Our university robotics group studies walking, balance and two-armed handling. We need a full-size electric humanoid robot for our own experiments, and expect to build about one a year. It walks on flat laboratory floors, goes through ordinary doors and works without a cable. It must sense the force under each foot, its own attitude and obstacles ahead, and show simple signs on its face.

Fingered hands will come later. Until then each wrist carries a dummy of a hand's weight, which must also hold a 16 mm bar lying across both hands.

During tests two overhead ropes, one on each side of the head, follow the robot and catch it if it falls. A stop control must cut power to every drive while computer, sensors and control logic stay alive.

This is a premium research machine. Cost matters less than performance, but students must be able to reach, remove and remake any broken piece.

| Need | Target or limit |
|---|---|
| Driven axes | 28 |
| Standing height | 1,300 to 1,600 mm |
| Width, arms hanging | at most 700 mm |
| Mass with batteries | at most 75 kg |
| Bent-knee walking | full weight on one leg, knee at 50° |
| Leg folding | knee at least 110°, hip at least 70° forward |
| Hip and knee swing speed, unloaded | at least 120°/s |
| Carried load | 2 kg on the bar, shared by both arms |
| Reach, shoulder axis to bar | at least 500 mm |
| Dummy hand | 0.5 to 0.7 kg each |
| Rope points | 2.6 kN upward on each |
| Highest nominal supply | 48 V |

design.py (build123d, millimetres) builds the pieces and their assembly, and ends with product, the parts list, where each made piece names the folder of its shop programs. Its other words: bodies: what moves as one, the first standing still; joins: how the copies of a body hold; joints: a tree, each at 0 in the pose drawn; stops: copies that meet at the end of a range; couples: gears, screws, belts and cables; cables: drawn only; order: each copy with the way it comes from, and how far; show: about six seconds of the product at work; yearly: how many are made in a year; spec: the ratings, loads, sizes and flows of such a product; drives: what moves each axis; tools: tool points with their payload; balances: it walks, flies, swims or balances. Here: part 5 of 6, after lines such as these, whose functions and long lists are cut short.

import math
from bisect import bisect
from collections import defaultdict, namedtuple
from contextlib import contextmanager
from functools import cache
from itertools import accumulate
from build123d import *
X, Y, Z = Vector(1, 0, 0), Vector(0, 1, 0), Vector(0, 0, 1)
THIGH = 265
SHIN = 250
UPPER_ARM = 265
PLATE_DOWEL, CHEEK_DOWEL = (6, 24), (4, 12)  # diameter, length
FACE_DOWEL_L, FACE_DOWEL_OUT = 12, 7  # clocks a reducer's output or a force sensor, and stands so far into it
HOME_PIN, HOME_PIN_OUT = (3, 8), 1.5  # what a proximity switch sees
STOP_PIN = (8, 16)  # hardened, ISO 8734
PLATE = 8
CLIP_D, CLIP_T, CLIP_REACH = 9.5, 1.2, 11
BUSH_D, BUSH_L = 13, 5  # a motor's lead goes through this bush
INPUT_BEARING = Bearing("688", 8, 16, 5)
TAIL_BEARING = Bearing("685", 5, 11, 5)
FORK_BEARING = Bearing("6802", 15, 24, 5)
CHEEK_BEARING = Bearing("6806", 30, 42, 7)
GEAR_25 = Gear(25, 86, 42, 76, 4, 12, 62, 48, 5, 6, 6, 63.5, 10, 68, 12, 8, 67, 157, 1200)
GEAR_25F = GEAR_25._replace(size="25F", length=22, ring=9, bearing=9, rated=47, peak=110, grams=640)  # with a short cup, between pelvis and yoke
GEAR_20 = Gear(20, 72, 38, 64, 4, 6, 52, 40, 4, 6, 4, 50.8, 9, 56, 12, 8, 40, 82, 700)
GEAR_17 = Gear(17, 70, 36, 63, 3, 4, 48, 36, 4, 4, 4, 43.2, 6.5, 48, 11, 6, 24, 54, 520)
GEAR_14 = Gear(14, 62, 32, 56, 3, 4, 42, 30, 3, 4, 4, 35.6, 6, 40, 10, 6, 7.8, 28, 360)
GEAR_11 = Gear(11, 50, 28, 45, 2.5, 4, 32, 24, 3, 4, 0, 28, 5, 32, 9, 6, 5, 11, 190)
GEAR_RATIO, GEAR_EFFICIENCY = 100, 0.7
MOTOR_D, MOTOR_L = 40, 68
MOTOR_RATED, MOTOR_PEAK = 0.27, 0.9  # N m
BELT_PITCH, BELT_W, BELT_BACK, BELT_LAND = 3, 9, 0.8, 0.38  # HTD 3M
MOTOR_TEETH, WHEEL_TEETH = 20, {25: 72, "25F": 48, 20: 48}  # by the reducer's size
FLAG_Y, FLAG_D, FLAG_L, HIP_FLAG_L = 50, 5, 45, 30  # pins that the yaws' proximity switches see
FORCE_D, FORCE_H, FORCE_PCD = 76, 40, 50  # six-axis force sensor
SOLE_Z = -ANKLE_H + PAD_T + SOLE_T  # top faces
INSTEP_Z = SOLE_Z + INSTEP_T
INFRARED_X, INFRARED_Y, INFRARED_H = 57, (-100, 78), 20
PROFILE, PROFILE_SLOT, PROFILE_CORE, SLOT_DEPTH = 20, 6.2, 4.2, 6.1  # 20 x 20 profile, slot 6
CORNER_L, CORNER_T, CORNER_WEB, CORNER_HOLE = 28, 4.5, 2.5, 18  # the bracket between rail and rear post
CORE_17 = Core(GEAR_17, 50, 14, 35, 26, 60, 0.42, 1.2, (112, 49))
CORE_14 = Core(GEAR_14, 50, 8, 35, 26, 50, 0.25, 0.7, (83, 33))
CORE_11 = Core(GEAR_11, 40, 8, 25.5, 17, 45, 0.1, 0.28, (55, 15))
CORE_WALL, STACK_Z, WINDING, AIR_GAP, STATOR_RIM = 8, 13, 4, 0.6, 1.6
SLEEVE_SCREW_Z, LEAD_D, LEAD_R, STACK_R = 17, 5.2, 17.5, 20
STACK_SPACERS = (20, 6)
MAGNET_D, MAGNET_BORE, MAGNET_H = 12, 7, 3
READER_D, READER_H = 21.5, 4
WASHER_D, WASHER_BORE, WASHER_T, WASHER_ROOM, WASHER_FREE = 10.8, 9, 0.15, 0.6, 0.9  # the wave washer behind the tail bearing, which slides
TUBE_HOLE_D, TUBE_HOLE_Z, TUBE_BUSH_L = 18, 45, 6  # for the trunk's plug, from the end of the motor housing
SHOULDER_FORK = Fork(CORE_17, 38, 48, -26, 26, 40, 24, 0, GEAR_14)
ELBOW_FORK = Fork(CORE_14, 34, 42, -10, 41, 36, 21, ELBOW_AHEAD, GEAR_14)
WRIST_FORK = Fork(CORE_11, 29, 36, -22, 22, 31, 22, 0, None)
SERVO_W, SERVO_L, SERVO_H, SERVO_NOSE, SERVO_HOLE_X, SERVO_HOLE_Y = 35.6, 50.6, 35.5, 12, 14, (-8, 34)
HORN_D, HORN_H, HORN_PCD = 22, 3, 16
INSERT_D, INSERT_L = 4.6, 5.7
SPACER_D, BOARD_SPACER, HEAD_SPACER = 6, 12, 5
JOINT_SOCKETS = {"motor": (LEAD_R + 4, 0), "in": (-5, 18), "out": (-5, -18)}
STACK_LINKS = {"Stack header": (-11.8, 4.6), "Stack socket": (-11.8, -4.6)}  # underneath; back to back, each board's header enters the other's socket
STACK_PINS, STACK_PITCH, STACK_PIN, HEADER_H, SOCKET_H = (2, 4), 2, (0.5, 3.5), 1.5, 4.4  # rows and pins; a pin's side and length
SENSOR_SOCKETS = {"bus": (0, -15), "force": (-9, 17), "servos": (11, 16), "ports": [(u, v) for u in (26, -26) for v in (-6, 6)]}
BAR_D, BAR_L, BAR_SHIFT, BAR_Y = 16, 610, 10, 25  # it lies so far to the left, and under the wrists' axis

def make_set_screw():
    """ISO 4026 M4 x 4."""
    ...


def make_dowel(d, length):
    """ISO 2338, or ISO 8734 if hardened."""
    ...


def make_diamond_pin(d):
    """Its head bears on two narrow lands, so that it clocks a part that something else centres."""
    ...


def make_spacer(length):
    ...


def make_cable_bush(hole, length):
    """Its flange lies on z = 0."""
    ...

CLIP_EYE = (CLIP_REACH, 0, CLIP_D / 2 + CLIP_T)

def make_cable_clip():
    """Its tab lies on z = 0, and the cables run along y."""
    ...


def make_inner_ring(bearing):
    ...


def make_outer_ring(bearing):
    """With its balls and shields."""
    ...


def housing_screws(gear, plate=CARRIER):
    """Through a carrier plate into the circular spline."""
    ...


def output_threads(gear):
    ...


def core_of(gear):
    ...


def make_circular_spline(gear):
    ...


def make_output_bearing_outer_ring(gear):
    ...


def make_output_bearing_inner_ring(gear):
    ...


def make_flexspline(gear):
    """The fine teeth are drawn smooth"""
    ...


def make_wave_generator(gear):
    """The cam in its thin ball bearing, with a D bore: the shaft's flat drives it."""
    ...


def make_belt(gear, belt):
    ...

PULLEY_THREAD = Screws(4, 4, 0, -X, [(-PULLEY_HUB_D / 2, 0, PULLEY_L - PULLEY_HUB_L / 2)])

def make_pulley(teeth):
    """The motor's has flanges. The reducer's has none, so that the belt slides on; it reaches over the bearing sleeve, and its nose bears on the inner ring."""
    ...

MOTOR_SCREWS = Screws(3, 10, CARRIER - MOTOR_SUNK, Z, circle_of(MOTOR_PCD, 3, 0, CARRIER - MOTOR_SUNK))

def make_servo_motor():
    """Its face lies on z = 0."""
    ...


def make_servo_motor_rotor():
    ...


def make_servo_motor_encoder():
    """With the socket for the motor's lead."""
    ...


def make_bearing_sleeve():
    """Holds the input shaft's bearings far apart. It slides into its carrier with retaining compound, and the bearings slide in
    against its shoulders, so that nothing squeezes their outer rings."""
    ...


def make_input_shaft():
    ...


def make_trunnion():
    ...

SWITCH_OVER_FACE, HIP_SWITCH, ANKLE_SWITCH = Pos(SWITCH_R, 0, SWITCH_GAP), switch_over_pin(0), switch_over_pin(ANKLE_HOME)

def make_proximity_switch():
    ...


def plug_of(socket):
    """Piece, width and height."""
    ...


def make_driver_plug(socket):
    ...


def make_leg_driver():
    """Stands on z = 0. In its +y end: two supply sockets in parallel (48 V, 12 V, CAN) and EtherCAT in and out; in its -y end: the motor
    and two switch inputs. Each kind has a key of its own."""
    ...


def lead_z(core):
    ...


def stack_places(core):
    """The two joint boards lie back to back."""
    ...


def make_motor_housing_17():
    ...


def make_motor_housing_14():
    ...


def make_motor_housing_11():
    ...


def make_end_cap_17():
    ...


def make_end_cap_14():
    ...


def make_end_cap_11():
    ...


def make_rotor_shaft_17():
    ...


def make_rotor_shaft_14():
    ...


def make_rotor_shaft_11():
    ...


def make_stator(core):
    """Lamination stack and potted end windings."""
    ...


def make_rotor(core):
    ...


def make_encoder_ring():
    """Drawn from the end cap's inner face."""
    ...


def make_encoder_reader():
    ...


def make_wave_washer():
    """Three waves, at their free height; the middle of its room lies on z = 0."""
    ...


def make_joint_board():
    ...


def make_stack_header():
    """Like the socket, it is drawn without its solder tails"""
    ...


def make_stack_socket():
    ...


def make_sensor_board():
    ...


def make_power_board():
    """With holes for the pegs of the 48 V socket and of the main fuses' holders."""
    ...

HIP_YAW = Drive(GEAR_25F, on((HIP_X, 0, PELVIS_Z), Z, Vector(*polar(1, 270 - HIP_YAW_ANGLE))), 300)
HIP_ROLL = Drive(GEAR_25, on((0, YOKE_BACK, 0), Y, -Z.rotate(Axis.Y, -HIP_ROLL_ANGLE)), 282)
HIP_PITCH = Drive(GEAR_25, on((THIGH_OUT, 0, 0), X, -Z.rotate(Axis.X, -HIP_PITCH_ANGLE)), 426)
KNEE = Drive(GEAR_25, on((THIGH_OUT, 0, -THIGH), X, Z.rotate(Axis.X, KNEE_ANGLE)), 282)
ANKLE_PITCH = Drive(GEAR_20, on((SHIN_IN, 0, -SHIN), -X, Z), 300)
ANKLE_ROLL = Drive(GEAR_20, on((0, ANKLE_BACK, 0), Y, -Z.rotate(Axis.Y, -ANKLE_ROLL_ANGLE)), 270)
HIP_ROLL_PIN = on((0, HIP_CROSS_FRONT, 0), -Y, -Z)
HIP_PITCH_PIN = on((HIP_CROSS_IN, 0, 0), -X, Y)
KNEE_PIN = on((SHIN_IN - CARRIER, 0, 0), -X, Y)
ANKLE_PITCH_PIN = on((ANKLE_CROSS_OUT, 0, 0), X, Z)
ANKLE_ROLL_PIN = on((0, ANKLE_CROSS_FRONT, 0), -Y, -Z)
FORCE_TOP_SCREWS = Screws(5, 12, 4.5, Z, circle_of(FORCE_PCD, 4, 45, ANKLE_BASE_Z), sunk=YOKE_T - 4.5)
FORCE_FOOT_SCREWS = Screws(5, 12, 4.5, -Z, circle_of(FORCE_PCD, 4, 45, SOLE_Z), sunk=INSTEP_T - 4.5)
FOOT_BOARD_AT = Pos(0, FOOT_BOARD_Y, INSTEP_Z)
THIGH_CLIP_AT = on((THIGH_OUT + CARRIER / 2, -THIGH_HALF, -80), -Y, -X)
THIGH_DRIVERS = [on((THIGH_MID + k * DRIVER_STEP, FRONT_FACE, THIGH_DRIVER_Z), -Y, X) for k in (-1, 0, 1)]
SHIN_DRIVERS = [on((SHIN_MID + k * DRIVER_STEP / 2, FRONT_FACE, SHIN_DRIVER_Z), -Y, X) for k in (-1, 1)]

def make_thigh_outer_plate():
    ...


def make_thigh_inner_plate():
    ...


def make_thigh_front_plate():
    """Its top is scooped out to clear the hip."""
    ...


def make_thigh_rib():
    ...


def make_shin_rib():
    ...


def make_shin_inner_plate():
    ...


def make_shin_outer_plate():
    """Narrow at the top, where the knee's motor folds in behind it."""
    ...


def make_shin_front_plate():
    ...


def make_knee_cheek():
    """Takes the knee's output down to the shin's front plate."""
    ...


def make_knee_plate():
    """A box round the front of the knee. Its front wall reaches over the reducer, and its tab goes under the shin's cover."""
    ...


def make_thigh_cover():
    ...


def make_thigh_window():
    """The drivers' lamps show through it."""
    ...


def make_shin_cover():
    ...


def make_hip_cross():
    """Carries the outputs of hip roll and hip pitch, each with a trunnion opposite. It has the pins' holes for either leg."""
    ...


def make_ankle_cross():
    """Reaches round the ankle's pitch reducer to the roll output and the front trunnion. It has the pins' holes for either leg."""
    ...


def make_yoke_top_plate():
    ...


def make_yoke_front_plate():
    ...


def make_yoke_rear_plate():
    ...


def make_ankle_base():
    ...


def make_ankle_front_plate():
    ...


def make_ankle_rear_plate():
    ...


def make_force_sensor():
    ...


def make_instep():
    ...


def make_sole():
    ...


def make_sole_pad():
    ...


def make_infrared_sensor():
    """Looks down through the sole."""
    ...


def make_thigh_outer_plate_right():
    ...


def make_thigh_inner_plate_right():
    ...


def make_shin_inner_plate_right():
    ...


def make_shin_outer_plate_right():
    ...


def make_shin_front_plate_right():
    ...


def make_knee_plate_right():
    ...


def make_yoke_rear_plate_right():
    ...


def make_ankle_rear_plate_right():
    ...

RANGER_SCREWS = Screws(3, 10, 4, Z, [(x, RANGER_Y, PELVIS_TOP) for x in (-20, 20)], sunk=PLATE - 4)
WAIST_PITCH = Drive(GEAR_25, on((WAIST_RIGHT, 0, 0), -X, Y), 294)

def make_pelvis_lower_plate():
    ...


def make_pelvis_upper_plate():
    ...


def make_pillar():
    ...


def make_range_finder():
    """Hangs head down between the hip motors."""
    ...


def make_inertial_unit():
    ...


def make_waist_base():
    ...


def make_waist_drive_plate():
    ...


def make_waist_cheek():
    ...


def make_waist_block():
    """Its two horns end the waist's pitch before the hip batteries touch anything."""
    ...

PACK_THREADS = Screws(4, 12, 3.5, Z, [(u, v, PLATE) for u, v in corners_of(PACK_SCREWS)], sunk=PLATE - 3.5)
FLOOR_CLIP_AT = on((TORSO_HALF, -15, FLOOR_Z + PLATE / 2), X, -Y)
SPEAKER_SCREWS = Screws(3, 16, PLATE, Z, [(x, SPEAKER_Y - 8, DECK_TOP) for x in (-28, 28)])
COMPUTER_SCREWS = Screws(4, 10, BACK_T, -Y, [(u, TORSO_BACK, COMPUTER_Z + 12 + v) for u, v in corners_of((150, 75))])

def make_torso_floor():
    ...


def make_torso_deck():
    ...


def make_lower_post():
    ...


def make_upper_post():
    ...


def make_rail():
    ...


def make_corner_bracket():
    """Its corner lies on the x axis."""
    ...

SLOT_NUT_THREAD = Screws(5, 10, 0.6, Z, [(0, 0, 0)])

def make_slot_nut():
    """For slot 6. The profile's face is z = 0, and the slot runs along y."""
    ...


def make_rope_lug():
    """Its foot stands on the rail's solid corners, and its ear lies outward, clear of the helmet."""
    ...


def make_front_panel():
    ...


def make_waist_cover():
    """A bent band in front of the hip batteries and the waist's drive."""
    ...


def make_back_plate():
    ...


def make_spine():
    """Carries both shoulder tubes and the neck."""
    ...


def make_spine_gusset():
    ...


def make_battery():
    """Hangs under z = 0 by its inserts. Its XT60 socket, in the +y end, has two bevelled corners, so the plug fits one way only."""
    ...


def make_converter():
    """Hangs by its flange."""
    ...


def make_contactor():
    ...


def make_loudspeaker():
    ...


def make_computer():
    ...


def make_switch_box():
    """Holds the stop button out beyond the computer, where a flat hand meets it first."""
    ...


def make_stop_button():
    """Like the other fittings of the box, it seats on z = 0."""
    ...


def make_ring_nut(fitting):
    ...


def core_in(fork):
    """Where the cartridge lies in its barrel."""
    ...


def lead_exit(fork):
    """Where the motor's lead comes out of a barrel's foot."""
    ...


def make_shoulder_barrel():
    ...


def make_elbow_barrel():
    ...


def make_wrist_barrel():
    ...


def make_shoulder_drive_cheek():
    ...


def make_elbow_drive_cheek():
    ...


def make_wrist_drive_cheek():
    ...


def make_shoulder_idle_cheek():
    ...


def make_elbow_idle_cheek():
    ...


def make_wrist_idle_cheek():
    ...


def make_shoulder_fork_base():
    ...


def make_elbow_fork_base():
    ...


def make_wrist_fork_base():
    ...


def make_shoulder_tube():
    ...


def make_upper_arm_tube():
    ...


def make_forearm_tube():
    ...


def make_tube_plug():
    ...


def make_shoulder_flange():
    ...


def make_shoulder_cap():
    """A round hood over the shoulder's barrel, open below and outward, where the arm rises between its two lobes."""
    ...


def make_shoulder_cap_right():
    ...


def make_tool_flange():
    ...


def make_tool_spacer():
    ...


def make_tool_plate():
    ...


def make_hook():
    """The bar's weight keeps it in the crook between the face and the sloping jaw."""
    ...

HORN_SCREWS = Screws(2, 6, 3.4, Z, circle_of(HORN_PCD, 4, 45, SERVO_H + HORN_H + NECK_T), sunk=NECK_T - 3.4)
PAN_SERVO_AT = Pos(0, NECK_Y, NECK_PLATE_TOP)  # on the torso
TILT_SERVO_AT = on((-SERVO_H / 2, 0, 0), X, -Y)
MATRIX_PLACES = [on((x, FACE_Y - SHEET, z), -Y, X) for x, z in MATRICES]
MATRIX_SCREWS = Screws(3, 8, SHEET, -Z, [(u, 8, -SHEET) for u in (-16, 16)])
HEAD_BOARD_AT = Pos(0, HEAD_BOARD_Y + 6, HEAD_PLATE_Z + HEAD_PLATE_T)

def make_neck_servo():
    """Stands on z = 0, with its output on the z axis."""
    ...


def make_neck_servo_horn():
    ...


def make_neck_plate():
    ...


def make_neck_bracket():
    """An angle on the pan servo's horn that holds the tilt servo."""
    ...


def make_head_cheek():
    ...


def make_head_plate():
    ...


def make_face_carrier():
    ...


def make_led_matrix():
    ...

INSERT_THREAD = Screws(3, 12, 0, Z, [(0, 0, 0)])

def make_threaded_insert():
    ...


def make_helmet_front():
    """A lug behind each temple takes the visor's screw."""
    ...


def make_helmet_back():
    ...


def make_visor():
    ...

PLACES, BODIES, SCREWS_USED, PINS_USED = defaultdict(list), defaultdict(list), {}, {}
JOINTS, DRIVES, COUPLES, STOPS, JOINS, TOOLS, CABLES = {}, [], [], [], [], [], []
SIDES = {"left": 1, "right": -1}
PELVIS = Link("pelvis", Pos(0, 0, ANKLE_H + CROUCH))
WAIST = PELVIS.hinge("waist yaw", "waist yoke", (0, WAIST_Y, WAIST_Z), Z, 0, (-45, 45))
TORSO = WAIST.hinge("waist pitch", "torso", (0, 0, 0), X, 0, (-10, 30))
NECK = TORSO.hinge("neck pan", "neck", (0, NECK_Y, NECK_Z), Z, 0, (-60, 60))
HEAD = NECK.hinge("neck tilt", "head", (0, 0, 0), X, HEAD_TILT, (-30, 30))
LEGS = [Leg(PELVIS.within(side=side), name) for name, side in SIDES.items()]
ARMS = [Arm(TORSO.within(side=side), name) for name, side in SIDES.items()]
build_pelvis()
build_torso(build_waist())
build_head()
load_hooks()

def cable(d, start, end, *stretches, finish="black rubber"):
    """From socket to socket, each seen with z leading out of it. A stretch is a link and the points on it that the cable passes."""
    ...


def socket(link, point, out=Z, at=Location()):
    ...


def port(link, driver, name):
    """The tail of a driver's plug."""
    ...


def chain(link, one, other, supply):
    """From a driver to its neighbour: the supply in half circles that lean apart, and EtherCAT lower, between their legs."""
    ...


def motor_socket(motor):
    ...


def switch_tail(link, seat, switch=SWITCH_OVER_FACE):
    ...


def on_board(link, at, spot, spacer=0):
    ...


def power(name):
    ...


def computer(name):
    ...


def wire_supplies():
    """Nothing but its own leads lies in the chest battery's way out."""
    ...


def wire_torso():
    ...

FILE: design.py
def wire_leg(leg):
    torso, hips, thigh, shin, foot = TORSO.within(side=leg.pelvis.side), leg.pelvis, leg.thigh, leg.shin, leg.foot
    pitch, knee, roll = THIGH_DRIVERS
    ankle_roll, ankle_pitch = SHIN_DRIVERS
    if hips.side > 0:
        way_out = (TORSO, (61, -33, 109), (114, -22, 127), (139, -26, 96))
    else:
        way_out = (TORSO, (16, -35, 105), (-65, -32, 136), (-118, -27, 135), (-140, -26, 98))
    for d, start, end, lead, shift in (  # side by side through both clips
            (6, power(f"{leg.name} leg"), "supply +", way_out, 1.6),
            (3, computer(f"{leg.name} leg"), "EtherCAT in", (torso, (113, 73, 181), (148, 20, 180), (135, -22, 178), (120, -25, 104)), -2.8)):
        high, low = torso.within(FLOOR_CLIP_AT * Pos(CLIP_EYE) * Pos(0, 0, shift)), thigh.within(THIGH_CLIP_AT * Pos(CLIP_EYE) * Pos(-shift, 0, 0))
        cable(d, start, port(thigh, roll, end), lead, (high, (0, -12, 0), (0, 12, 0)), (torso.within(Pos(shift, 0, 0)), (164, 34, -50)),
              (hips.within(Pos(shift, 0, 0)), (170, 100, 120)), (leg.yoke.within(Pos(shift, 0, 0)), (86, 0, 84), (71, -52, 46)),
              (low, (0, -24, 4), (0, -4, 0), (0, 4, 0)))
    chain(thigh, roll, knee, "supply -")
    chain(thigh, knee, pitch, "supply +")
    chain(shin, ankle_roll, ankle_pitch, "supply -")
    cable(5, port(thigh, roll, "motor"), motor_socket(leg.hip_roll.motor), (thigh, (51, -48, -203), (65, -55, -208), (77, -60, -197), (68, -44, -131), (63, -38, -103),
          (52, -35, -81), (39, -11, -65), (47, 23, -94), (25, 20, -113), (7, 3, -106), (2, 1, -90)))
    cable(5, port(thigh, pitch, "motor"), motor_socket(leg.hip_pitch.motor), (thigh, (-29, -39, -212), (-21, -23, -216), (-15, -9, -197), (-30, -10, -160), (-23, -7, -146)))
    cable(5, port(thigh, knee, "motor"), motor_socket(leg.knee.motor), (thigh, (6, -43, -209), (-8, -33, -219), (-30, -22, -218), (-36, -10, -208), (-24, -5, -199)))
    cable(2, port(thigh, roll, "input -"), switch_tail(leg.yoke, HIP_ROLL_PIN), (thigh, (25, -56, -204), (9, -60, -180), (27, -57, -123), (21, -42, -106),
          (7, -19, -104), (-12, 18, -112), (-38, 12, -102), (-30, -14, -84)), (leg.yoke, (-10, -86, -46)), finish="red rubber")
    cable(2, port(thigh, pitch, "input -"), switch_tail(thigh, HIP_PITCH_PIN, HIP_SWITCH),
          (thigh, (-57, -42, -200), (-60, -41, -177), (-57, -46, -127), (-49, -40, -105), (-62, -45, -76), (-68, -10, -36), (-77, 21, -7)), finish="red rubber")
    cable(2, port(thigh, knee, "input -"), switch_tail(thigh, Pos(0, 0, -THIGH) * KNEE_PIN),
          (thigh, (-20, -40, -218), (-59, -43, -230), (-68, -6, -238), (-74, 21, -259)), finish="red rubber")
    cable(6, port(thigh, pitch, "supply -"), port(shin, ankle_roll, "supply +"),
          (thigh, (-43, -43, -108), (-43, -32, -79), (-40, -13, -72), (-37, 18, -96), (-34, 1, -169), (-30, 11, -221)),
          (shin, (-12, 15, -12), (-6, 11, -60), (-6, -13, -74), (-3, -32, -77), (-2, -40, -83)))
    cable(3, port(thigh, pitch, "EtherCAT out"), port(shin, ankle_roll, "EtherCAT in"), (thigh, (-28, -46, -108), (-30, -30, -90), (-30, -2, -107), (-27, 4, -170), (-24, 10, -221)),
          (shin, (-5, 11, -15), (0, -1, -70), (-3, -27, -81), (-11, -38, -88)))
    cable(5, port(shin, ankle_pitch, "motor"), motor_socket(leg.ankle_pitch.motor), (shin, (24, -43, -176), (30, -21, -199), (42, -4, -192), (47, -2, -163)))
    cable(2, port(shin, ankle_pitch, "input +"), switch_tail(shin, Pos(0, 0, -SHIN) * ANKLE_PITCH_PIN, ANKLE_SWITCH),
          (shin, (42, -40, -186), (60, -40, -202), (72, -26, -222)), finish="red rubber")
    cable(5, port(shin, ankle_roll, "motor"), motor_socket(leg.ankle_roll.motor), (shin, (-4, -38, -186), (44, -52, -214)), (foot, (96, -70, -14), (94, -56, -52)))
    cable(2, port(shin, ankle_roll, "input -"), switch_tail(foot, ANKLE_ROLL_PIN, ANKLE_SWITCH), (shin, (-27, -39, -188)),
          (foot, (-50, -68, 8), (-36, -80, -28), (4, -78, -26)), finish="red rubber")
    cable(3, port(shin, ankle_pitch, "supply +"), on_board(foot, FOOT_BOARD_AT, SENSOR_SOCKETS["bus"], BOARD_SPACER),
          (shin, (45, -47, -79), (54, -56, -80), (56, -61, -93), (49, -44, -158), (34, -38, -191)), (foot, (55, -70, 5), (58, -84, -52), (12, -98, -83)))
    cable(3, socket(foot, (0, -FORCE_D / 2 - 6, INSTEP_Z + 14), -Y), on_board(foot.within(side=1), FOOT_BOARD_AT, SENSOR_SOCKETS["force"], BOARD_SPACER),
          (foot.within(side=1), (4, -56, -102), (10, -65, -68), (-18, -65, -75)))
    for x in (1, -1):
        toe, heel = [socket(foot, (x * INFRARED_X, y, SOLE_Z + INFRARED_H)) for y in INFRARED_Y]
        front, rear = [on_board(foot, FOOT_BOARD_AT, (x * abs(u), v), BOARD_SPACER) for u, v in SENSOR_SOCKETS["ports"][:2]]
        side = foot.within(side=foot.side * x)
        cable(2, toe, front, (side, (42, -94, -92)), finish="red rubber")
        cable(2, heel, rear, (side, (56, 64, -101), (52, 20, -114), (46, -40, -108), (32, -68, -94)), finish="red rubber")


def wire_cartridge(fixed, core, by_cap=False):
    """The encoder's lead rises over the winding and joins the motor's, which leaves by the cap or by the housing. Gives the stator's lead-out."""
    above, bore, coil = fixed.within(Pos(0, 0, STACK_Z + core.stack + WINDING)), core.air / 2 + 0.5, core.stator / 2 - STATOR_RIM - 1
    reader = socket(above, (READER_D / 2, 0, -0.2), 2 * X + Z)
    if by_cap:
        cable(1, reader, socket(above, (LEAD_R, 0, 2), -X))
        return socket(above, (LEAD_R, 0, 0))
    cable(1, reader, socket(above, (coil + 1.6, 0, -0.5), Z - 0.6 * X), (above, ((bore + coil) / 2, 0, 1.5)))
    return socket(fixed, (coil, 0, lead_z(core) + 1), X)


def wire_arm(arm):
    torso, fork, upper = arm.torso, arm.fork, arm.upper
    tubes = [(arm.shoulder_tube, CORE_17), (arm.upper_tube, CORE_14), (arm.forearm_tube, CORE_14)]
    for tube, core in tubes:
        cable(3, wire_cartridge(tube, core, by_cap=True), on_board(tube, stack_places(core)[0], JOINT_SOCKETS["motor"]))
    first, second, third = [{name: on_board(tube, stack_places(core)[1], spot) for name, spot in JOINT_SOCKETS.items()} for tube, core in tubes]
    roll, elbow, wrist = [wire_cartridge(arm.barrels[place].within(core_in(kind)), kind.core) for place,
                          kind in (("Shoulder", SHOULDER_FORK), ("Elbow", ELBOW_FORK), ("Wrist", WRIST_FORK))]
    shoulder_tube, upper_tube, forearm_tube = [tube for tube, _ in tubes]
    way_up = (TORSO, (0, -46, 122), (56, -43, 150)) if torso.side > 0 else (TORSO, (-42, -42, 117), (-60, -38, 152))
    cable(5, power(f"{arm.name} arm"), first["in"], way_up, (shoulder_tube, (42, 4, 78), (14, 12, 88), (1, 17, 82)))
    cable(3, first["motor"], roll, (shoulder_tube, (26, 1, 79), (50, 0, 81)), (torso, (95, -12, 186), (106, 18, 199), (138, 24, 216),
          (148, 46, 250), (162, 76, 234), (168, 52, 204)), (arm.shoulder, (-48, 46, 5), (-45, 40, 1), (-37, 28, 0)))
    cable(5, first["out"], second["in"], (shoulder_tube, (-2, -17, 78), (7, -12, 85), (39, -3, 79)), (torso, (89, -3, 185), (122, 19, 191), (150, 38, 198)),
          (fork, (32, 78, -54), (0, 96, -118)), (upper_tube, (33, 3, 70), (17, 8, 78), (4, 14, 76)))
    cable(3, second["motor"], elbow, (upper_tube, (17, -6, 84), (2, -18, 128)), (arm.barrels["Elbow"].within(lead_exit(ELBOW_FORK)), (0, 1, 2), (-1, -1, -9)))
    cable(5, second["out"], third["in"], (upper_tube, (0, -16, 73), (9, -12, 78), (32, -3, 74)), (upper, (4, 53, -170), (4, 48, -UPPER_ARM)),
          (arm.elbow, (0, 62, -26), (-1, 67, -110)), (forearm_tube, (31, 2, 72), (17, 8, 78), (4, 14, 76)))
    cable(3, third["motor"], wrist, (forearm_tube, (19, -1, 68), (2, -14, 81)), (arm.barrels["Wrist"].within(lead_exit(WRIST_FORK)), (-1, 0, 7), (0, 0, -6)))


def wire_head():
    ports = [on_board(HEAD, HEAD_BOARD_AT, spot, HEAD_SPACER) for spot in SENSOR_SOCKETS["ports"]]
    backs = [socket(HEAD, (0, -2, 0), -Z, at) for at in MATRIX_PLACES]
    cable(4, power("head"), on_board(HEAD, HEAD_BOARD_AT, SENSOR_SOCKETS["bus"], HEAD_SPACER),
          (TORSO, (-48, -84, 120), (-50, -71, 178), (-36, -72, 250), (-30, -40, 310)), (HEAD, (-28, -24, 20), (-16, -14, 54)))
    for k, back in zip((3, 1, 2, 0), backs):
        cable(2, ports[k], back, finish="yellow rubber")
    tilt = [socket(NECK, (-SERVO_W / 2, 22, z), -X, TILT_SERVO_AT) for z in (10, 24)]
    cable(3, on_board(HEAD, HEAD_BOARD_AT, SENSOR_SOCKETS["servos"], HEAD_SPACER), tilt[1], (HEAD, (10, 55, 49), (8, 63, 20)), (NECK, (6, 40, -16)))
    cable(3, tilt[0], socket(TORSO, (0, SERVO_L - SERVO_NOSE, SERVO_H / 2), Y, PAN_SERVO_AT), (NECK, (-8, 34, -34), (-14, 62, -36)), (TORSO, (-10, 48, 312), (-2, 28, 298)))


wire_supplies()
wire_torso()
wire_head()
for limb in LEGS:
    wire_leg(limb)
for limb in ARMS:
    wire_arm(limb)

# ================================================================ pieces
ALUMINIUM, STRONG, SHEET_METAL = "aluminium 6061-T6", "aluminium 7075-T6", "aluminium 5052-H32"
WHITE, BLACK, OLIVE = "#f1f1ee paint", "#19191b paint", "#3b3c36 paint"
MADE = [
    (ALUMINIUM, "aluminium", [
        "Pelvis lower plate", "Pelvis upper plate", "Pillar", "Yoke top plate", "Yoke front plate", "Yoke rear plate", "Yoke rear plate right",
        "Thigh outer plate", "Thigh outer plate right", "Thigh inner plate", "Thigh inner plate right", "Thigh front plate", "Thigh rib",
        "Knee cheek", "Knee plate", "Knee plate right", "Shin inner plate", "Shin inner plate right", "Shin outer plate", "Shin outer plate right",
        "Shin front plate", "Shin front plate right", "Shin rib", "Ankle base", "Ankle front plate", "Ankle rear plate",
                              "Ankle rear plate right", "Instep", "Sole",
        "Waist base", "Waist drive plate", "Waist cheek", "Waist block", "Torso floor", "Torso deck", "Spine", "Spine gusset", "Rope lug",
        "Bearing sleeve", "Shoulder flange", "Tube plug", "End cap 17", "End cap 14", "End cap 11",
        *[f"{place} {part}" for place in ("Shoulder", "Elbow", "Wrist") for part in ("barrel", "drive cheek", "idle cheek", "fork base")],
        "Tool flange", "Tool spacer", "Tool plate", "Hook", "Neck plate", "Neck bracket", "Head cheek", "Head plate"]),
    (STRONG, "aluminium", ["Hip cross", "Ankle cross", "Trunnion"]),
    (ALUMINIUM, "#c0202a anodised", ["Motor housing 17", "Motor housing 14", "Motor housing 11"]),
    (ALUMINIUM, OLIVE, ["Shoulder tube", "Upper arm tube", "Forearm tube"]),
    ("aluminium 6063-T6", "aluminium", ["Lower post", "Upper post", "Rail"]),
    (SHEET_METAL, "aluminium", ["Front panel", "Back plate", "Face carrier"]),
    (SHEET_METAL, BLACK, ["Waist cover"]),
    ("stainless steel 303", "stainless steel", ["Input shaft", "Rotor shaft 17", "Rotor shaft 14", "Rotor shaft 11"]),
    ("resin", WHITE, ["Thigh cover", "Shin cover", "Shoulder cap", "Shoulder cap right", "Helmet front", "Helmet back"]),
    ("resin", "#17161a plastic", ["Visor", "Switch box"]),
    ("acrylic", "#12141c plastic", ["Thigh window"]),
    ("rubber", "black rubber", ["Sole pad"]),
    ("FR4", "#1f6b3a plastic", ["Joint board", "Sensor board", "Power board"]),
]
PIECES = {piece: {"folder": piece.lower().replace(" ", "_"), "material": material, "finish": finish} for material, finish, pieces in MADE for piece in pieces}
PIECES.update({piece: {"bought": standard, "finish": "blackened steel"} for piece, standard in SCREWS_USED.items()})
PIECES.update({piece: {"bought": standard} for piece, standard in {
    "Set screw": "ISO4026 M4x4", **PINS_USED,
    **{f"Bearing {kind.name} {part} ring": f"BEARING {kind.name}" for kind in (INPUT_BEARING, TAIL_BEARING, FORK_BEARING)
       for part in ("inner", "outer")}}.items()})


def buy(unit, material, finish, *parts, **more):
    """A bought unit; each part is (piece, grams, tapped holes ...)."""
    for piece, grams, *threads in parts:
        PIECES[piece] = {"bought": unit, "material": material, "finish": finish, "grams": grams, **more, **({"threads": sum(threads, [])} if threads else {})}


for gear in (GEAR_25, GEAR_25F, GEAR_20, GEAR_17, GEAR_14, GEAR_11):
    shares = {"circular spline": 0.18, "outer ring": 0.38, "output ring": 0.27, "flexspline": 0.035, "wave generator": 0.135}
    tapped = {"output ring": [output_threads(gear).threads(gear.bearing - 1)],
              "circular spline": [] if core_of(gear) else [housing_screws(gear).threads(gear.ring)]}
    buy(f"strain wave reducer size {gear.size}, {GEAR_RATIO}:1, with crossed roller output bearing, {gear.rated} N m rated, {gear.peak} N m peak",
        "steel", "steel",
        *[(f"Reducer {gear.size} {part}", round(gear.grams * share), *tapped.get(part, [])) for part, share in shares.items()])
for core in (CORE_17, CORE_14, CORE_11):
    unit = f"frameless torque motor {core.stator} x {core.stack}, 24 V, {core.rated} N m rated, {core.peak} N m peak"
    buy(unit, "steel", "copper", (f"Stator {core.gear.size}", core.grams[0]))
    buy(unit, "steel", "steel", (f"Rotor {core.gear.size}", core.grams[1]))
for belt in sorted({where.belt for where in (HIP_YAW, HIP_ROLL, HIP_PITCH, KNEE, ANKLE_PITCH, ANKLE_ROLL, WAIST_PITCH)}):
    buy(f"timing belt round-tooth {BELT_PITCH} mm, {BELT_W} wide, endless, {belt} long, {belt // BELT_PITCH} teeth", "rubber",
        "black rubber", (f"Belt {belt}", round(belt / 45)), flexible=True)
for piece, teeth, form, grams in (("Motor pulley", MOTOR_TEETH, "flanged", 9), ("Reducer pulley 48", WHEEL_TEETH[20], "recessed", 36),
                                  ("Reducer pulley 72", WHEEL_TEETH[25], "recessed", 84)):
    buy(f"timing pulley HTD 3M, {teeth} teeth, {BELT_W} mm belt, bore {GEAR_25.shaft}, {form}", "aluminium", "aluminium", (piece, grams, PULLEY_THREAD.threads(4)))
for d in (GEAR_20.dowel, GEAR_25.dowel):
    buy(f"diamond locating pin {d} x {FACE_DOWEL_L}, hardened, with a head {FACE_DOWEL_OUT} long", "steel", "steel", (f"Diamond pin {d}x{FACE_DOWEL_L}", round(d * d / 17, 1)))
buy(f"hardened dowel pin {STOP_PIN[0]} m6 x {STOP_PIN[1]}, steel, ISO 8734", "hardened steel, 60 HRC", "ground steel", ("Stop pin", 6.2))
for length in (HEAD_SPACER, BOARD_SPACER, *STACK_SPACERS):
    buy(f"aluminium round spacer M3 x {length}, plain, outside {SPACER_D}", "aluminium", "aluminium", (f"Spacer {length}", round(length / 19, 1)))
buy(f"nylon cable bush for a {TUBE_HOLE_D} mm hole, long", "PA6", "black plastic", ("Cable bush", 0.4))
buy(f"nylon cable bush for a {TUBE_HOLE_D} mm hole", "PA6", "black plastic", ("Tube bush", 0.3))
buy(f"nylon P-clip for a {CLIP_D} mm bundle", "PA6", "black plastic", ("Cable clip", 0.7))
buy(f"nylon cable bush for a {BUSH_D} mm hole, short", "PA6", "black plastic", ("Lead bush", 0.2))
for piece in STACK_LINKS:
    buy(f"board-to-board pin {piece.split()[1]} {STACK_PINS[0]} x {STACK_PINS[1]}, {STACK_PITCH} mm pitch, 3 A a contact", "brass", "black plastic", (piece, 0.3))
buy(f"die-cast corner bracket {CORNER_L} x {CORNER_L} x {PROFILE} for slot 6", "aluminium", "aluminium", ("Corner bracket", 13))
buy("slot nut M5 for slot 6, with spring ball", "steel", "steel", ("Slot nut", 2, SLOT_NUT_THREAD.threads(4.5)))
buy(f"knurled brass insert M3, {INSERT_D} x {INSERT_L}", "brass", "brass", ("Threaded insert", 0.4, INSERT_THREAD.threads(INSERT_L)))
buy(f"wave spring washer {WASHER_D} x {WASHER_BORE} x {WASHER_T}, {WASHER_FREE} high, 15 N", "spring steel", "steel", ("Wave washer", 0.03), flexible=True)
SERVO_UNIT = f"brushless servo motor {MOTOR_D} mm, 48 V, 200 W, 9000 rpm unloaded, {MOTOR_RATED} N m rated, {MOTOR_PEAK} N m peak, with encoder"
buy(SERVO_UNIT, "steel", BLACK, ("Servo motor", 340, MOTOR_SCREWS.threads(8)), ("Servo motor encoder", 20))
buy(SERVO_UNIT, "steel", "steel", ("Servo motor rotor", 120))
buy("thin section bearing 30 x 42 x 7, radial, 2.9 kN", "steel", "steel", ("Bearing 6806 outer ring", 14), ("Bearing 6806 inner ring", 10))
buy(f"absolute magnetic ring encoder {MAGNET_D} mm, 3.3 V, 14 bit, SPI, with battery-backed turn counter", "ferrite", "black plastic",
    ("Encoder ring", 1), ("Encoder reader", 2))
NECK_UNIT = "bus servo 12 V, 1 N m rated, 3 N m stall, with potentiometer"
buy(NECK_UNIT, "ABS", "black plastic", ("Neck servo", 110))
buy(NECK_UNIT, "aluminium", "aluminium", ("Neck servo horn", 6, HORN_SCREWS.threads(HORN_H)))
buy("servo driver 48 V, 10 A, 20 A peak, 12 V logic supply, EtherCAT, with current sensor and two switch inputs", "aluminium", BLACK, ("Leg driver", 75))
for socket_kind, unit, grams in (("supply", "2 poles of 20 A and 4 of 3 A", 3), ("EtherCAT", "4 poles, shielded", 2), ("motor", "3 poles of 20 A and 6 for the encoder", 4),
                                 ("input", "3 poles of 1 A", 0.5)):
    buy(f"keyed latching cable plug, {unit}", "PA6", "white plastic", (plug_of(socket_kind)[0], grams))
buy("inductive proximity switch 4 mm, 10 to 30 V, 1 mm on all metals", "stainless steel", "stainless steel", ("Proximity switch", 1))
buy("six-axis force sensor 76 mm, 2 kN, 100 N m, 5 V, with amplifiers, outputs 0 to 5 V", "aluminium", "#55565a paint",
    ("Force sensor", 380, FORCE_TOP_SCREWS.threads(10), FORCE_FOOT_SCREWS.threads(10)))
buy("infrared distance sensor 5 V, 20 mA", "ABS", "#b3202a plastic", ("Infrared sensor", 4))
buy("laser range finder 5 V 2.5 W, 240 degrees, USB", "ABS", "black plastic", ("Range finder", 160, RANGER_SCREWS.threads(8)))
buy("inertial measurement unit 5 V 0.5 W, USB", "aluminium", BLACK, ("Inertial unit", 20))
buy("lithium iron phosphate battery 24 V 8 Ah, 40 A, with protection circuit, thermistor and keyed XT60 socket", "ABS",
    "black plastic", ("Battery", 1900, PACK_THREADS.threads(11)))
buy("DC converter 24 V to 12 V, 150 W", "aluminium", WHITE, ("Converter", 220))
buy("DC contactor 48 V 100 A, 12 V coil", "PA6", "black plastic", ("Contactor", 150))
buy("loudspeaker box 5 V 3 W with amplifier, USB", "ABS", "black plastic", ("Loudspeaker", 110, SPEAKER_SCREWS.threads(9)))
buy("fanless computer 12 V 45 W, 4 GB, with three Ethernet ports, USB, CAN and digital inputs and outputs", "aluminium", BLACK, ("Computer", 1800, COMPUTER_SCREWS.threads(10)))
buy("LED matrix module 8 x 8, red, 48 mm, 5 V 1 W, with its own driver board", "ABS", "#3a1214 plastic", ("LED matrix", 28, MATRIX_SCREWS.threads(7)))
for fitting, unit, material, finish, grams in (
        ("Stop button", "mushroom emergency stop switch 16 mm, latching, 2 NC, 24 V 3 A", "PA6", "red plastic", 18),
        ("Reset button", "push button 12 mm, 1 NO, 24 V 2 A", "PA6", "blue plastic", 5),
        ("Charging socket", "circular panel socket 16 mm, 3 poles, keyed, 5 A", "zinc", "chrome", 9),
        ("Remote stop socket", "circular panel socket 12 mm, 4 poles, keyed, 3 A, with bridging plug", "zinc", "chrome", 9)):
    buy(unit, material, finish, (fitting, grams))
    buy(unit, material, "black plastic" if material == "PA6" else finish, (f"{fitting} nut", 1))
BREAKER_UNIT = "push-pull thermal circuit breaker 15 A, 28 V, single pole"
buy(BREAKER_UNIT, "PA6", "black plastic", ("Main switch", 24))
buy(BREAKER_UNIT, "steel", "steel", ("Main switch nut", 2))
buy(f"PVC pipe {BAR_D} x 1.5, {BAR_L} long", "PVC", "white plastic", ("Bar", 60), prop=True)
buy("carrier bag", "LDPE", "clear", ("Bag", 8), prop=True, flexible=True)
buy("drink can 250 ml, full", "aluminium", "aluminium", ("Can", 280), prop=True)


def leg_move(name, hip, knee, roll, yaw):
    """The sole stays level."""
    return {f"{name} hip yaw": yaw, f"{name} hip roll": roll, f"{name} hip pitch": hip, f"{name} knee": knee,
            f"{name} ankle pitch": -hip - knee, f"{name} ankle roll": roll}


def carry(left, right):
    """Each arm's angles, from the shoulder to the wrist."""
    right = [round(angle + more, 1) for angle, more in zip(right, GIVE_WAY)]
    return {f"{name} {joint}": angle for name, angles in zip(SIDES, (left, right)) for joint, angle in zip(ARM_AXES, angles)}


def trunk_move(yaw, bow, pan, nod):
    return {"waist yaw": yaw, "waist pitch": bow, "neck pan": pan, "neck tilt": nod}


def pose(seconds, *moves):
    return {"move": {**{axis["joint"]: 0 for axis in DRIVES}, **{joint: angle for move in moves for joint, angle in move.items()}}, "seconds": seconds}


ARM_AXES, GIVE_WAY = ("shoulder pitch", "shoulder roll", "arm twist", "elbow", "forearm twist", "wrist"), (0.1, 0, 0.1, -1.7, 0, 6.5)
RAISED, REACHING = (-12, 0, 0, 0, 0, 12), (-21.9, 0.2, -3.7, 22.2, 0.6, -0.6)
OUTWARD, INWARD = (-23.6, 13.2, -10.5, 27.4, 15.1, -5.8), (-21.6, -12.3, 0.2, 21.2, -12.5, 0.3)
BAR_UP, BAR_OUT = carry(RAISED, RAISED), carry(REACHING, REACHING)
SHOW = [
    pose(0.7, BAR_UP, leg_move("left", -28, 42, 5, 10), trunk_move(-10, 0, 20, 0)),
    pose(0.6, BAR_UP),
    pose(0.7, BAR_UP, leg_move("right", -35, 45, 8, 10), trunk_move(10, 0, -20, 0)),
    pose(0.6, BAR_UP),
    pose(0.5, BAR_OUT),
    pose(0.6, carry(OUTWARD, INWARD), trunk_move(25, 0, 32, -12)),
    pose(0.5, BAR_OUT),
    pose(0.6, carry(INWARD, OUTWARD), trunk_move(-25, 0, -32, -12)),
    pose(0.6, BAR_OUT, trunk_move(0, 10, 0, 10)),
    pose(0.5, BAR_UP),
    pose(0.5),
]

if __name__ == "__main__":
    assembly = Compound(children=[
        *[at * piece for piece in [make_pelvis_lower_plate()] for at in PLACES["Pelvis lower plate"]],  # Pelvis lower plate
        *[at * piece for piece in [make_pelvis_upper_plate()] for at in PLACES["Pelvis upper plate"]],  # Pelvis upper plate
        *[at * piece for piece in [make_pillar()] for at in PLACES["Pillar"]],  # Pillar
        *[at * piece for piece in [make_yoke_top_plate()] for at in PLACES["Yoke top plate"]],  # Yoke top plate
        *[at * piece for piece in [make_yoke_front_plate()] for at in PLACES["Yoke front plate"]],  # Yoke front plate
        *[at * piece for piece in [make_yoke_rear_plate()] for at in PLACES["Yoke rear plate"]],  # Yoke rear plate
        *[at * piece for piece in [make_yoke_rear_plate_right()] for at in PLACES["Yoke rear plate right"]],  # Yoke rear plate right
        *[at * piece for piece in [make_thigh_outer_plate()] for at in PLACES["Thigh outer plate"]],  # Thigh outer plate
        *[at * piece for piece in [make_thigh_outer_plate_right()] for at in PLACES["Thigh outer plate right"]],  # Thigh outer plate right
        *[at * piece for piece in [make_thigh_inner_plate()] for at in PLACES["Thigh inner plate"]],  # Thigh inner plate
        *[at * piece for piece in [make_thigh_inner_plate_right()] for at in PLACES["Thigh inner plate right"]],  # Thigh inner plate right
        *[at * piece for piece in [make_thigh_front_plate()] for at in PLACES["Thigh front plate"]],  # Thigh front plate
        *[at * piece for piece in [make_thigh_rib()] for at in PLACES["Thigh rib"]],  # Thigh rib
        *[at * piece for piece in [make_knee_cheek()] for at in PLACES["Knee cheek"]],  # Knee cheek
        *[at * piece for piece in [make_knee_plate()] for at in PLACES["Knee plate"]],  # Knee plate
        *[at * piece for piece in [make_knee_plate_right()] for at in PLACES["Knee plate right"]],  # Knee plate right
        *[at * piece for piece in [make_shin_inner_plate()] for at in PLACES["Shin inner plate"]],  # Shin inner plate
        *[at * piece for piece in [make_shin_inner_plate_right()] for at in PLACES["Shin inner plate right"]],  # Shin inner plate right
        *[at * piece for piece in [make_shin_outer_plate()] for at in PLACES["Shin outer plate"]],  # Shin outer plate
        *[at * piece for piece in [make_shin_outer_plate_right()] for at in PLACES["Shin outer plate right"]],  # Shin outer plate right
        *[at * piece for piece in [make_shin_front_plate()] for at in PLACES["Shin front plate"]],  # Shin front plate
        *[at * piece for piece in [make_shin_front_plate_right()] for at in PLACES["Shin front plate right"]],  # Shin front plate right
        *[at * piece for piece in [make_shin_rib()] for at in PLACES["Shin rib"]],  # Shin rib
        *[at * piece for piece in [make_ankle_base()] for at in PLACES["Ankle base"]],  # Ankle base
        *[at * piece for piece in [make_ankle_front_plate()] for at in PLACES["Ankle front plate"]],  # Ankle front plate
        *[at * piece for piece in [make_ankle_rear_plate()] for at in PLACES["Ankle rear plate"]],  # Ankle rear plate
        *[at * piece for piece in [make_ankle_rear_plate_right()] for at in PLACES["Ankle rear plate right"]],  # Ankle rear plate right
        *[at * piece for piece in [make_instep()] for at in PLACES["Instep"]],  # Instep
        *[at * piece for piece in [make_sole()] for at in PLACES["Sole"]],  # Sole
        *[at * piece for piece in [make_waist_base()] for at in PLACES["Waist base"]],  # Waist base
        *[at * piece for piece in [make_waist_drive_plate()] for at in PLACES["Waist drive plate"]],  # Waist drive plate
        *[at * piece for piece in [make_waist_cheek()] for at in PLACES["Waist cheek"]],  # Waist cheek
        *[at * piece for piece in [make_waist_block()] for at in PLACES["Waist block"]],  # Waist block
        *[at * piece for piece in [make_torso_floor()] for at in PLACES["Torso floor"]],  # Torso floor
        *[at * piece for piece in [make_torso_deck()] for at in PLACES["Torso deck"]],  # Torso deck
        *[at * piece for piece in [make_spine()] for at in PLACES["Spine"]],  # Spine
        *[at * piece for piece in [make_spine_gusset()] for at in PLACES["Spine gusset"]],  # Spine gusset
        *[at * piece for piece in [make_rope_lug()] for at in PLACES["Rope lug"]],  # Rope lug
        *[at * piece for piece in [make_shoulder_flange()] for at in PLACES["Shoulder flange"]],  # Shoulder flange
        *[at * piece for piece in [make_tube_plug()] for at in PLACES["Tube plug"]],  # Tube plug
        *[at * piece for piece in [make_end_cap_17()] for at in PLACES["End cap 17"]],  # End cap 17
        *[at * piece for piece in [make_end_cap_14()] for at in PLACES["End cap 14"]],  # End cap 14
        *[at * piece for piece in [make_end_cap_11()] for at in PLACES["End cap 11"]],  # End cap 11
        *[at * piece for piece in [make_shoulder_barrel()] for at in PLACES["Shoulder barrel"]],  # Shoulder barrel
        *[at * piece for piece in [make_shoulder_drive_cheek()] for at in PLACES["Shoulder drive cheek"]],  # Shoulder drive cheek
        *[at * piece for piece in [make_shoulder_idle_cheek()] for at in PLACES["Shoulder idle cheek"]],  # Shoulder idle cheek
        *[at * piece for piece in [make_shoulder_fork_base()] for at in PLACES["Shoulder fork base"]],  # Shoulder fork base
        *[at * piece for piece in [make_elbow_barrel()] for at in PLACES["Elbow barrel"]],  # Elbow barrel
        *[at * piece for piece in [make_elbow_drive_cheek()] for at in PLACES["Elbow drive cheek"]],  # Elbow drive cheek
        *[at * piece for piece in [make_elbow_idle_cheek()] for at in PLACES["Elbow idle cheek"]],  # Elbow idle cheek
        *[at * piece for piece in [make_elbow_fork_base()] for at in PLACES["Elbow fork base"]],  # Elbow fork base
        *[at * piece for piece in [make_wrist_barrel()] for at in PLACES["Wrist barrel"]],  # Wrist barrel
        *[at * piece for piece in [make_wrist_drive_cheek()] for at in PLACES["Wrist drive cheek"]],  # Wrist drive cheek
        *[at * piece for piece in [make_wrist_idle_cheek()] for at in PLACES["Wrist idle cheek"]],  # Wrist idle cheek
        *[at * piece for piece in [make_wrist_fork_base()] for at in PLACES["Wrist fork base"]],  # Wrist fork base
        *[at * piece for piece in [make_tool_flange()] for at in PLACES["Tool flange"]],  # Tool flange
        *[at * piece for piece in [make_tool_spacer()] for at in PLACES["Tool spacer"]],  # Tool spacer

        *[at * piece for piece in [make_tool_plate()] for at in PLACES["Tool plate"]],  # Tool plate
        *[at * piece for piece in [make_hook()] for at in PLACES["Hook"]],  # Hook
        *[at * piece for piece in [make_neck_plate()] for at in PLACES["Neck plate"]],  # Neck plate
        *[at * piece for piece in [make_neck_bracket()] for at in PLACES["Neck bracket"]],  # Neck bracket
        *[at * piece for piece in [make_head_cheek()] for at in PLACES["Head cheek"]],  # Head cheek
        *[at * piece for piece in [make_head_plate()] for at in PLACES["Head plate"]],  # Head plate
        *[at * piece for piece in [make_hip_cross()] for at in PLACES["Hip cross"]],  # Hip cross
        *[at * piece for piece in [make_ankle_cross()] for at in PLACES["Ankle cross"]],  # Ankle cross
        *[at * piece for piece in [make_trunnion()] for at in PLACES["Trunnion"]],  # Trunnion
        *[at * piece for piece in [make_bearing_sleeve()] for at in PLACES["Bearing sleeve"]],  # Bearing sleeve
        *[at * piece for piece in [make_motor_housing_17()] for at in PLACES["Motor housing 17"]],  # Motor housing 17
        *[at * piece for piece in [make_motor_housing_14()] for at in PLACES["Motor housing 14"]],  # Motor housing 14
        *[at * piece for piece in [make_motor_housing_11()] for at in PLACES["Motor housing 11"]],  # Motor housing 11
        *[at * piece for piece in [make_shoulder_tube()] for at in PLACES["Shoulder tube"]],  # Shoulder tube
        *[at * piece for piece in [make_upper_arm_tube()] for at in PLACES["Upper arm tube"]],  # Upper arm tube
        *[at * piece for piece in [make_forearm_tube()] for at in PLACES["Forearm tube"]],  # Forearm tube
        *[at * piece for piece in [make_lower_post()] for at in PLACES["Lower post"]],  # Lower post
        *[at * piece for piece in [make_upper_post()] for at in PLACES["Upper post"]],  # Upper post
        *[at * piece for piece in [make_rail()] for at in PLACES["Rail"]],  # Rail
        *[at * piece for piece in [make_front_panel()] for at in PLACES["Front panel"]],  # Front panel
        *[at * piece for piece in [make_back_plate()] for at in PLACES["Back plate"]],  # Back plate
        *[at * piece for piece in [make_face_carrier()] for at in PLACES["Face carrier"]],  # Face carrier
        *[at * piece for piece in [make_waist_cover()] for at in PLACES["Waist cover"]],  # Waist cover
        *[at * piece for piece in [make_input_shaft()] for at in PLACES["Input shaft"]],  # Input shaft
        *[at * piece for piece in [make_rotor_shaft_17()] for at in PLACES["Rotor shaft 17"]],  # Rotor shaft 17
        *[at * piece for piece in [make_rotor_shaft_14()] for at in PLACES["Rotor shaft 14"]],  # Rotor shaft 14
        *[at * piece for piece in [make_rotor_shaft_11()] for at in PLACES["Rotor shaft 11"]],  # Rotor shaft 11
        *[at * piece for piece in [make_thigh_cover()] for at in PLACES["Thigh cover"]],  # Thigh cover
        *[at * piece for piece in [make_shin_cover()] for at in PLACES["Shin cover"]],  # Shin cover
        *[at * piece for piece in [make_shoulder_cap()] for at in PLACES["Shoulder cap"]],  # Shoulder cap
        *[at * piece for piece in [make_shoulder_cap_right()] for at in PLACES["Shoulder cap right"]],  # Shoulder cap right
        *[at * piece for piece in [make_helmet_front()] for at in PLACES["Helmet front"]],  # Helmet front
        *[at * piece for piece in [make_helmet_back()] for at in PLACES["Helmet back"]],  # Helmet back
        *[at * piece for piece in [make_visor()] for at in PLACES["Visor"]],  # Visor
        *[at * piece for piece in [make_switch_box()] for at in PLACES["Switch box"]],  # Switch box
        *[at * piece for piece in [make_thigh_window()] for at in PLACES["Thigh window"]],  # Thigh window
        *[at * piece for piece in [make_sole_pad()] for at in PLACES["Sole pad"]],  # Sole pad
        *[at * piece for piece in [make_joint_board()] for at in PLACES["Joint board"]],  # Joint board
        *[at * piece for piece in [make_sensor_board()] for at in PLACES["Sensor board"]],  # Sensor board
        *[at * piece for piece in [make_power_board()] for at in PLACES["Power board"]],  # Power board
        *[at * piece for piece in [make_set_screw()] for at in PLACES["Set screw"]],  # Set screw
        *[at * piece for piece in [make_dowel(FLAG_D, FLAG_L)] for at in PLACES["Flag pin"]],  # Flag pin
        *[at * piece for piece in [make_dowel(FLAG_D, HIP_FLAG_L)] for at in PLACES["Hip flag pin"]],  # Hip flag pin
        *[at * piece for piece in [make_dowel(*PLATE_DOWEL)] for at in PLACES["Dowel 6x24"]],  # Dowel 6x24
        *[at * piece for piece in [make_dowel(*CHEEK_DOWEL)] for at in PLACES["Dowel 4x12"]],  # Dowel 4x12
        *[at * piece for piece in [make_dowel(4, 16)] for at in PLACES["Dowel 4x16"]],  # Dowel 4x16
        *[at * piece for piece in [make_dowel(4, 20)] for at in PLACES["Dowel 4x20"]],  # Dowel 4x20
        *[at * piece for piece in [make_diamond_pin(GEAR_20.dowel)] for at in PLACES["Diamond pin 4x12"]],  # Diamond pin 4x12
        *[at * piece for piece in [make_diamond_pin(GEAR_25.dowel)] for at in PLACES["Diamond pin 6x12"]],  # Diamond pin 6x12
        *[at * piece for piece in [make_dowel(*HOME_PIN)] for at in PLACES["Home pin"]],  # Home pin
        *[at * piece for piece in [make_dowel(*STOP_PIN)] for at in PLACES["Stop pin"]],  # Stop pin
        *[at * piece for piece in [make_wave_washer()] for at in PLACES["Wave washer"]],  # Wave washer
        *[at * piece for piece in [make_inner_ring(INPUT_BEARING)] for at in PLACES["Bearing 688 inner ring"]],  # Bearing 688 inner ring
        *[at * piece for piece in [make_outer_ring(INPUT_BEARING)] for at in PLACES["Bearing 688 outer ring"]],  # Bearing 688 outer ring
        *[at * piece for piece in [make_inner_ring(TAIL_BEARING)] for at in PLACES["Bearing 685 inner ring"]],  # Bearing 685 inner ring
        *[at * piece for piece in [make_outer_ring(TAIL_BEARING)] for at in PLACES["Bearing 685 outer ring"]],  # Bearing 685 outer ring
        *[at * piece for piece in [make_inner_ring(FORK_BEARING)] for at in PLACES["Bearing 6802 inner ring"]],  # Bearing 6802 inner ring
        *[at * piece for piece in [make_outer_ring(FORK_BEARING)] for at in PLACES["Bearing 6802 outer ring"]],  # Bearing 6802 outer ring
        *[at * piece for piece in [make_circular_spline(GEAR_25)] for at in PLACES["Reducer 25 circular spline"]],  # Reducer 25 circular spline
        *[at * piece for piece in [make_output_bearing_outer_ring(GEAR_25)] for at in PLACES["Reducer 25 outer ring"]],  # Reducer 25 outer ring
        *[at * piece for piece in [make_output_bearing_inner_ring(GEAR_25)] for at in PLACES["Reducer 25 output ring"]],  # Reducer 25 output ring
        *[at * piece for piece in [make_flexspline(GEAR_25)] for at in PLACES["Reducer 25 flexspline"]],  # Reducer 25 flexspline
        *[at * piece for piece in [make_wave_generator(GEAR_25)] for at in PLACES["Reducer 25 wave generator"]],  # Reducer 25 wave generator
        *[at * piece for piece in [make_circular_spline(GEAR_25F)] for at in PLACES["Reducer 25F circular spline"]],  # Reducer 25F circular spline
        *[at * piece for piece in [make_output_bearing_outer_ring(GEAR_25F)] for at in PLACES["Reducer 25F outer ring"]],  # Reducer 25F outer ring
        *[at * piece for piece in [make_output_bearing_inner_ring(GEAR_25F)] for at in PLACES["Reducer 25F output ring"]],  # Reducer 25F output ring
        *[at * piece for piece in [make_flexspline(GEAR_25F)] for at in PLACES["Reducer 25F flexspline"]],  # Reducer 25F flexspline
        *[at * piece for piece in [make_wave_generator(GEAR_25F)] for at in PLACES["Reducer 25F wave generator"]],  # Reducer 25F wave generator
        *[at * piece for piece in [make_circular_spline(GEAR_20)] for at in PLACES["Reducer 20 circular spline"]],  # Reducer 20 circular spline
        *[at * piece for piece in [make_output_bearing_outer_ring(GEAR_20)] for at in PLACES["Reducer 20 outer ring"]],  # Reducer 20 outer ring
        *[at * piece for piece in [make_output_bearing_inner_ring(GEAR_20)] for at in PLACES["Reducer 20 output ring"]],  # Reducer 20 output ring
        *[at * piece for piece in [make_flexspline(GEAR_20)] for at in PLACES["Reducer 20 flexspline"]],  # Reducer 20 flexspline
        *[at * piece for piece in [make_wave_generator(GEAR_20)] for at in PLACES["Reducer 20 wave generator"]],  # Reducer 20 wave generator
        *[at * piece for piece in [make_circular_spline(GEAR_17)] for at in PLACES["Reducer 17 circular spline"]],  # Reducer 17 circular spline
        *[at * piece for piece in [make_output_bearing_outer_ring(GEAR_17)] for at in PLACES["Reducer 17 outer ring"]],  # Reducer 17 outer ring
        *[at * piece for piece in [make_output_bearing_inner_ring(GEAR_17)] for at in PLACES["Reducer 17 output ring"]],  # Reducer 17 output ring
        *[at * piece for piece in [make_flexspline(GEAR_17)] for at in PLACES["Reducer 17 flexspline"]],  # Reducer 17 flexspline
        *[at * piece for piece in [make_wave_generator(GEAR_17)] for at in PLACES["Reducer 17 wave generator"]],  # Reducer 17 wave generator
        *[at * piece for piece in [make_circular_spline(GEAR_14)] for at in PLACES["Reducer 14 circular spline"]],  # Reducer 14 circular spline
        *[at * piece for piece in [make_output_bearing_outer_ring(GEAR_14)] for at in PLACES["Reducer 14 outer ring"]],  # Reducer 14 outer ring
        *[at * piece for piece in [make_output_bearing_inner_ring(GEAR_14)] for at in PLACES["Reducer 14 output ring"]],  # Reducer 14 output ring
        *[at * piece for piece in [make_flexspline(GEAR_14)] for at in PLACES["Reducer 14 flexspline"]],  # Reducer 14 flexspline
        *[at * piece for piece in [make_wave_generator(GEAR_14)] for at in PLACES["Reducer 14 wave generator"]],  # Reducer 14 wave generator
        *[at * piece for piece in [make_circular_spline(GEAR_11)] for at in PLACES["Reducer 11 circular spline"]],  # Reducer 11 circular spline
        *[at * piece for piece in [make_output_bearing_outer_ring(GEAR_11)] for at in PLACES["Reducer 11 outer ring"]],  # Reducer 11 outer ring
        *[at * piece for piece in [make_output_bearing_inner_ring(GEAR_11)] for at in PLACES["Reducer 11 output ring"]],  # Reducer 11 output ring
        *[at * piece for piece in [make_flexspline(GEAR_11)] for at in PLACES["Reducer 11 flexspline"]],  # Reducer 11 flexspline
        *[at * piece for piece in [make_wave_generator(GEAR_11)] for at in PLACES["Reducer 11 wave generator"]],  # Reducer 11 wave generator
        *[at * piece for piece in [make_stator(CORE_17)] for at in PLACES["Stator 17"]],  # Stator 17
        *[at * piece for piece in [make_rotor(CORE_17)] for at in PLACES["Rotor 17"]],  # Rotor 17
        *[at * piece for piece in [make_stator(CORE_14)] for at in PLACES["Stator 14"]],  # Stator 14
        *[at * piece for piece in [make_rotor(CORE_14)] for at in PLACES["Rotor 14"]],  # Rotor 14
        *[at * piece for piece in [make_stator(CORE_11)] for at in PLACES["Stator 11"]],  # Stator 11
        *[at * piece for piece in [make_rotor(CORE_11)] for at in PLACES["Rotor 11"]],  # Rotor 11
        *[at * piece for piece in [make_belt(KNEE.gear, KNEE.belt)] for at in PLACES["Belt 282"]],  # Belt 282
        *[at * piece for piece in [make_belt(WAIST_PITCH.gear, WAIST_PITCH.belt)] for at in PLACES["Belt 294"]],  # Belt 294
        *[at * piece for piece in [make_belt(ANKLE_ROLL.gear, ANKLE_ROLL.belt)] for at in PLACES["Belt 270"]],  # Belt 270
        *[at * piece for piece in [make_belt(HIP_YAW.gear, HIP_YAW.belt)] for at in PLACES["Belt 300"]],  # Belt 300
        *[at * piece for piece in [make_belt(HIP_PITCH.gear, HIP_PITCH.belt)] for at in PLACES["Belt 426"]],  # Belt 426
        *[at * piece for piece in [make_pulley(MOTOR_TEETH)] for at in PLACES["Motor pulley"]],  # Motor pulley
        *[at * piece for piece in [make_pulley(WHEEL_TEETH[20])] for at in PLACES["Reducer pulley 48"]],  # Reducer pulley 48
        *[at * piece for piece in [make_pulley(WHEEL_TEETH[25])] for at in PLACES["Reducer pulley 72"]],  # Reducer pulley 72
        *[at * piece for piece in [make_spacer(5)] for at in PLACES["Spacer 5"]],  # Spacer 5
        *[at * piece for piece in [make_spacer(12)] for at in PLACES["Spacer 12"]],  # Spacer 12
        *[at * piece for piece in [make_spacer(6)] for at in PLACES["Spacer 6"]],  # Spacer 6
        *[at * piece for piece in [make_spacer(20)] for at in PLACES["Spacer 20"]],  # Spacer 20
        *[at * piece for piece in [make_stack_header()] for at in PLACES["Stack header"]],  # Stack header
        *[at * piece for piece in [make_stack_socket()] for at in PLACES["Stack socket"]],  # Stack socket
        *[at * piece for piece in [make_cable_bush(TUBE_HOLE_D, PLATE)] for at in PLACES["Cable bush"]],  # Cable bush
        *[at * piece for piece in [make_cable_bush(TUBE_HOLE_D, TUBE_BUSH_L)] for at in PLACES["Tube bush"]],  # Tube bush
        *[at * piece for piece in [make_cable_clip()] for at in PLACES["Cable clip"]],  # Cable clip
        *[at * piece for piece in [make_corner_bracket()] for at in PLACES["Corner bracket"]],  # Corner bracket
        *[at * piece for piece in [make_slot_nut()] for at in PLACES["Slot nut"]],  # Slot nut
        *[at * piece for piece in [make_threaded_insert()] for at in PLACES["Threaded insert"]],  # Threaded insert
        *[at * piece for piece in [make_cable_bush(BUSH_D, BUSH_L)] for at in PLACES["Lead bush"]],  # Lead bush
        *[at * piece for piece in [make_servo_motor()] for at in PLACES["Servo motor"]],  # Servo motor
        *[at * piece for piece in [make_servo_motor_encoder()] for at in PLACES["Servo motor encoder"]],  # Servo motor encoder
        *[at * piece for piece in [make_servo_motor_rotor()] for at in PLACES["Servo motor rotor"]],  # Servo motor rotor
        *[at * piece for piece in [make_outer_ring(CHEEK_BEARING)] for at in PLACES["Bearing 6806 outer ring"]],  # Bearing 6806 outer ring
        *[at * piece for piece in [make_inner_ring(CHEEK_BEARING)] for at in PLACES["Bearing 6806 inner ring"]],  # Bearing 6806 inner ring
        *[at * piece for piece in [make_encoder_ring()] for at in PLACES["Encoder ring"]],  # Encoder ring
        *[at * piece for piece in [make_encoder_reader()] for at in PLACES["Encoder reader"]],  # Encoder reader
        *[at * piece for piece in [make_neck_servo()] for at in PLACES["Neck servo"]],  # Neck servo
        *[at * piece for piece in [make_neck_servo_horn()] for at in PLACES["Neck servo horn"]],  # Neck servo horn
        *[at * piece for piece in [make_leg_driver()] for at in PLACES["Leg driver"]],  # Leg driver
        *[at * piece for piece in [make_driver_plug("supply")] for at in PLACES["Supply plug"]],  # Supply plug
        *[at * piece for piece in [make_driver_plug("EtherCAT")] for at in PLACES["EtherCAT plug"]],  # EtherCAT plug
        *[at * piece for piece in [make_driver_plug("motor")] for at in PLACES["Motor plug"]],  # Motor plug
        *[at * piece for piece in [make_driver_plug("input")] for at in PLACES["Switch plug"]],  # Switch plug
        *[at * piece for piece in [make_proximity_switch()] for at in PLACES["Proximity switch"]],  # Proximity switch
        *[at * piece for piece in [make_force_sensor()] for at in PLACES["Force sensor"]],  # Force sensor
        *[at * piece for piece in [make_infrared_sensor()] for at in PLACES["Infrared sensor"]],  # Infrared sensor
        *[at * piece for piece in [make_range_finder()] for at in PLACES["Range finder"]],  # Range finder
        *[at * piece for piece in [make_inertial_unit()] for at in PLACES["Inertial unit"]],  # Inertial unit
        *[at * piece for piece in [make_battery()] for at in PLACES["Battery"]],  # Battery
        *[at * piece for piece in [make_converter()] for at in PLACES["Converter"]],  # Converter
        *[at * piece for piece in [make_contactor()] for at in PLACES["Contactor"]],  # Contactor
        *[at * piece for piece in [make_loudspeaker()] for at in PLACES["Loudspeaker"]],  # Loudspeaker
        *[at * piece for piece in [make_computer()] for at in PLACES["Computer"]],  # Computer
        *[at * piece for piece in [make_led_matrix()] for at in PLACES["LED matrix"]],  # LED matrix
        *[at * piece for piece in [make_stop_button()] for at in PLACES["Stop button"]],  # Stop button
        *[at * piece for piece in [make_ring_nut("Stop button")] for at in PLACES["Stop button nut"]],  # Stop button nut
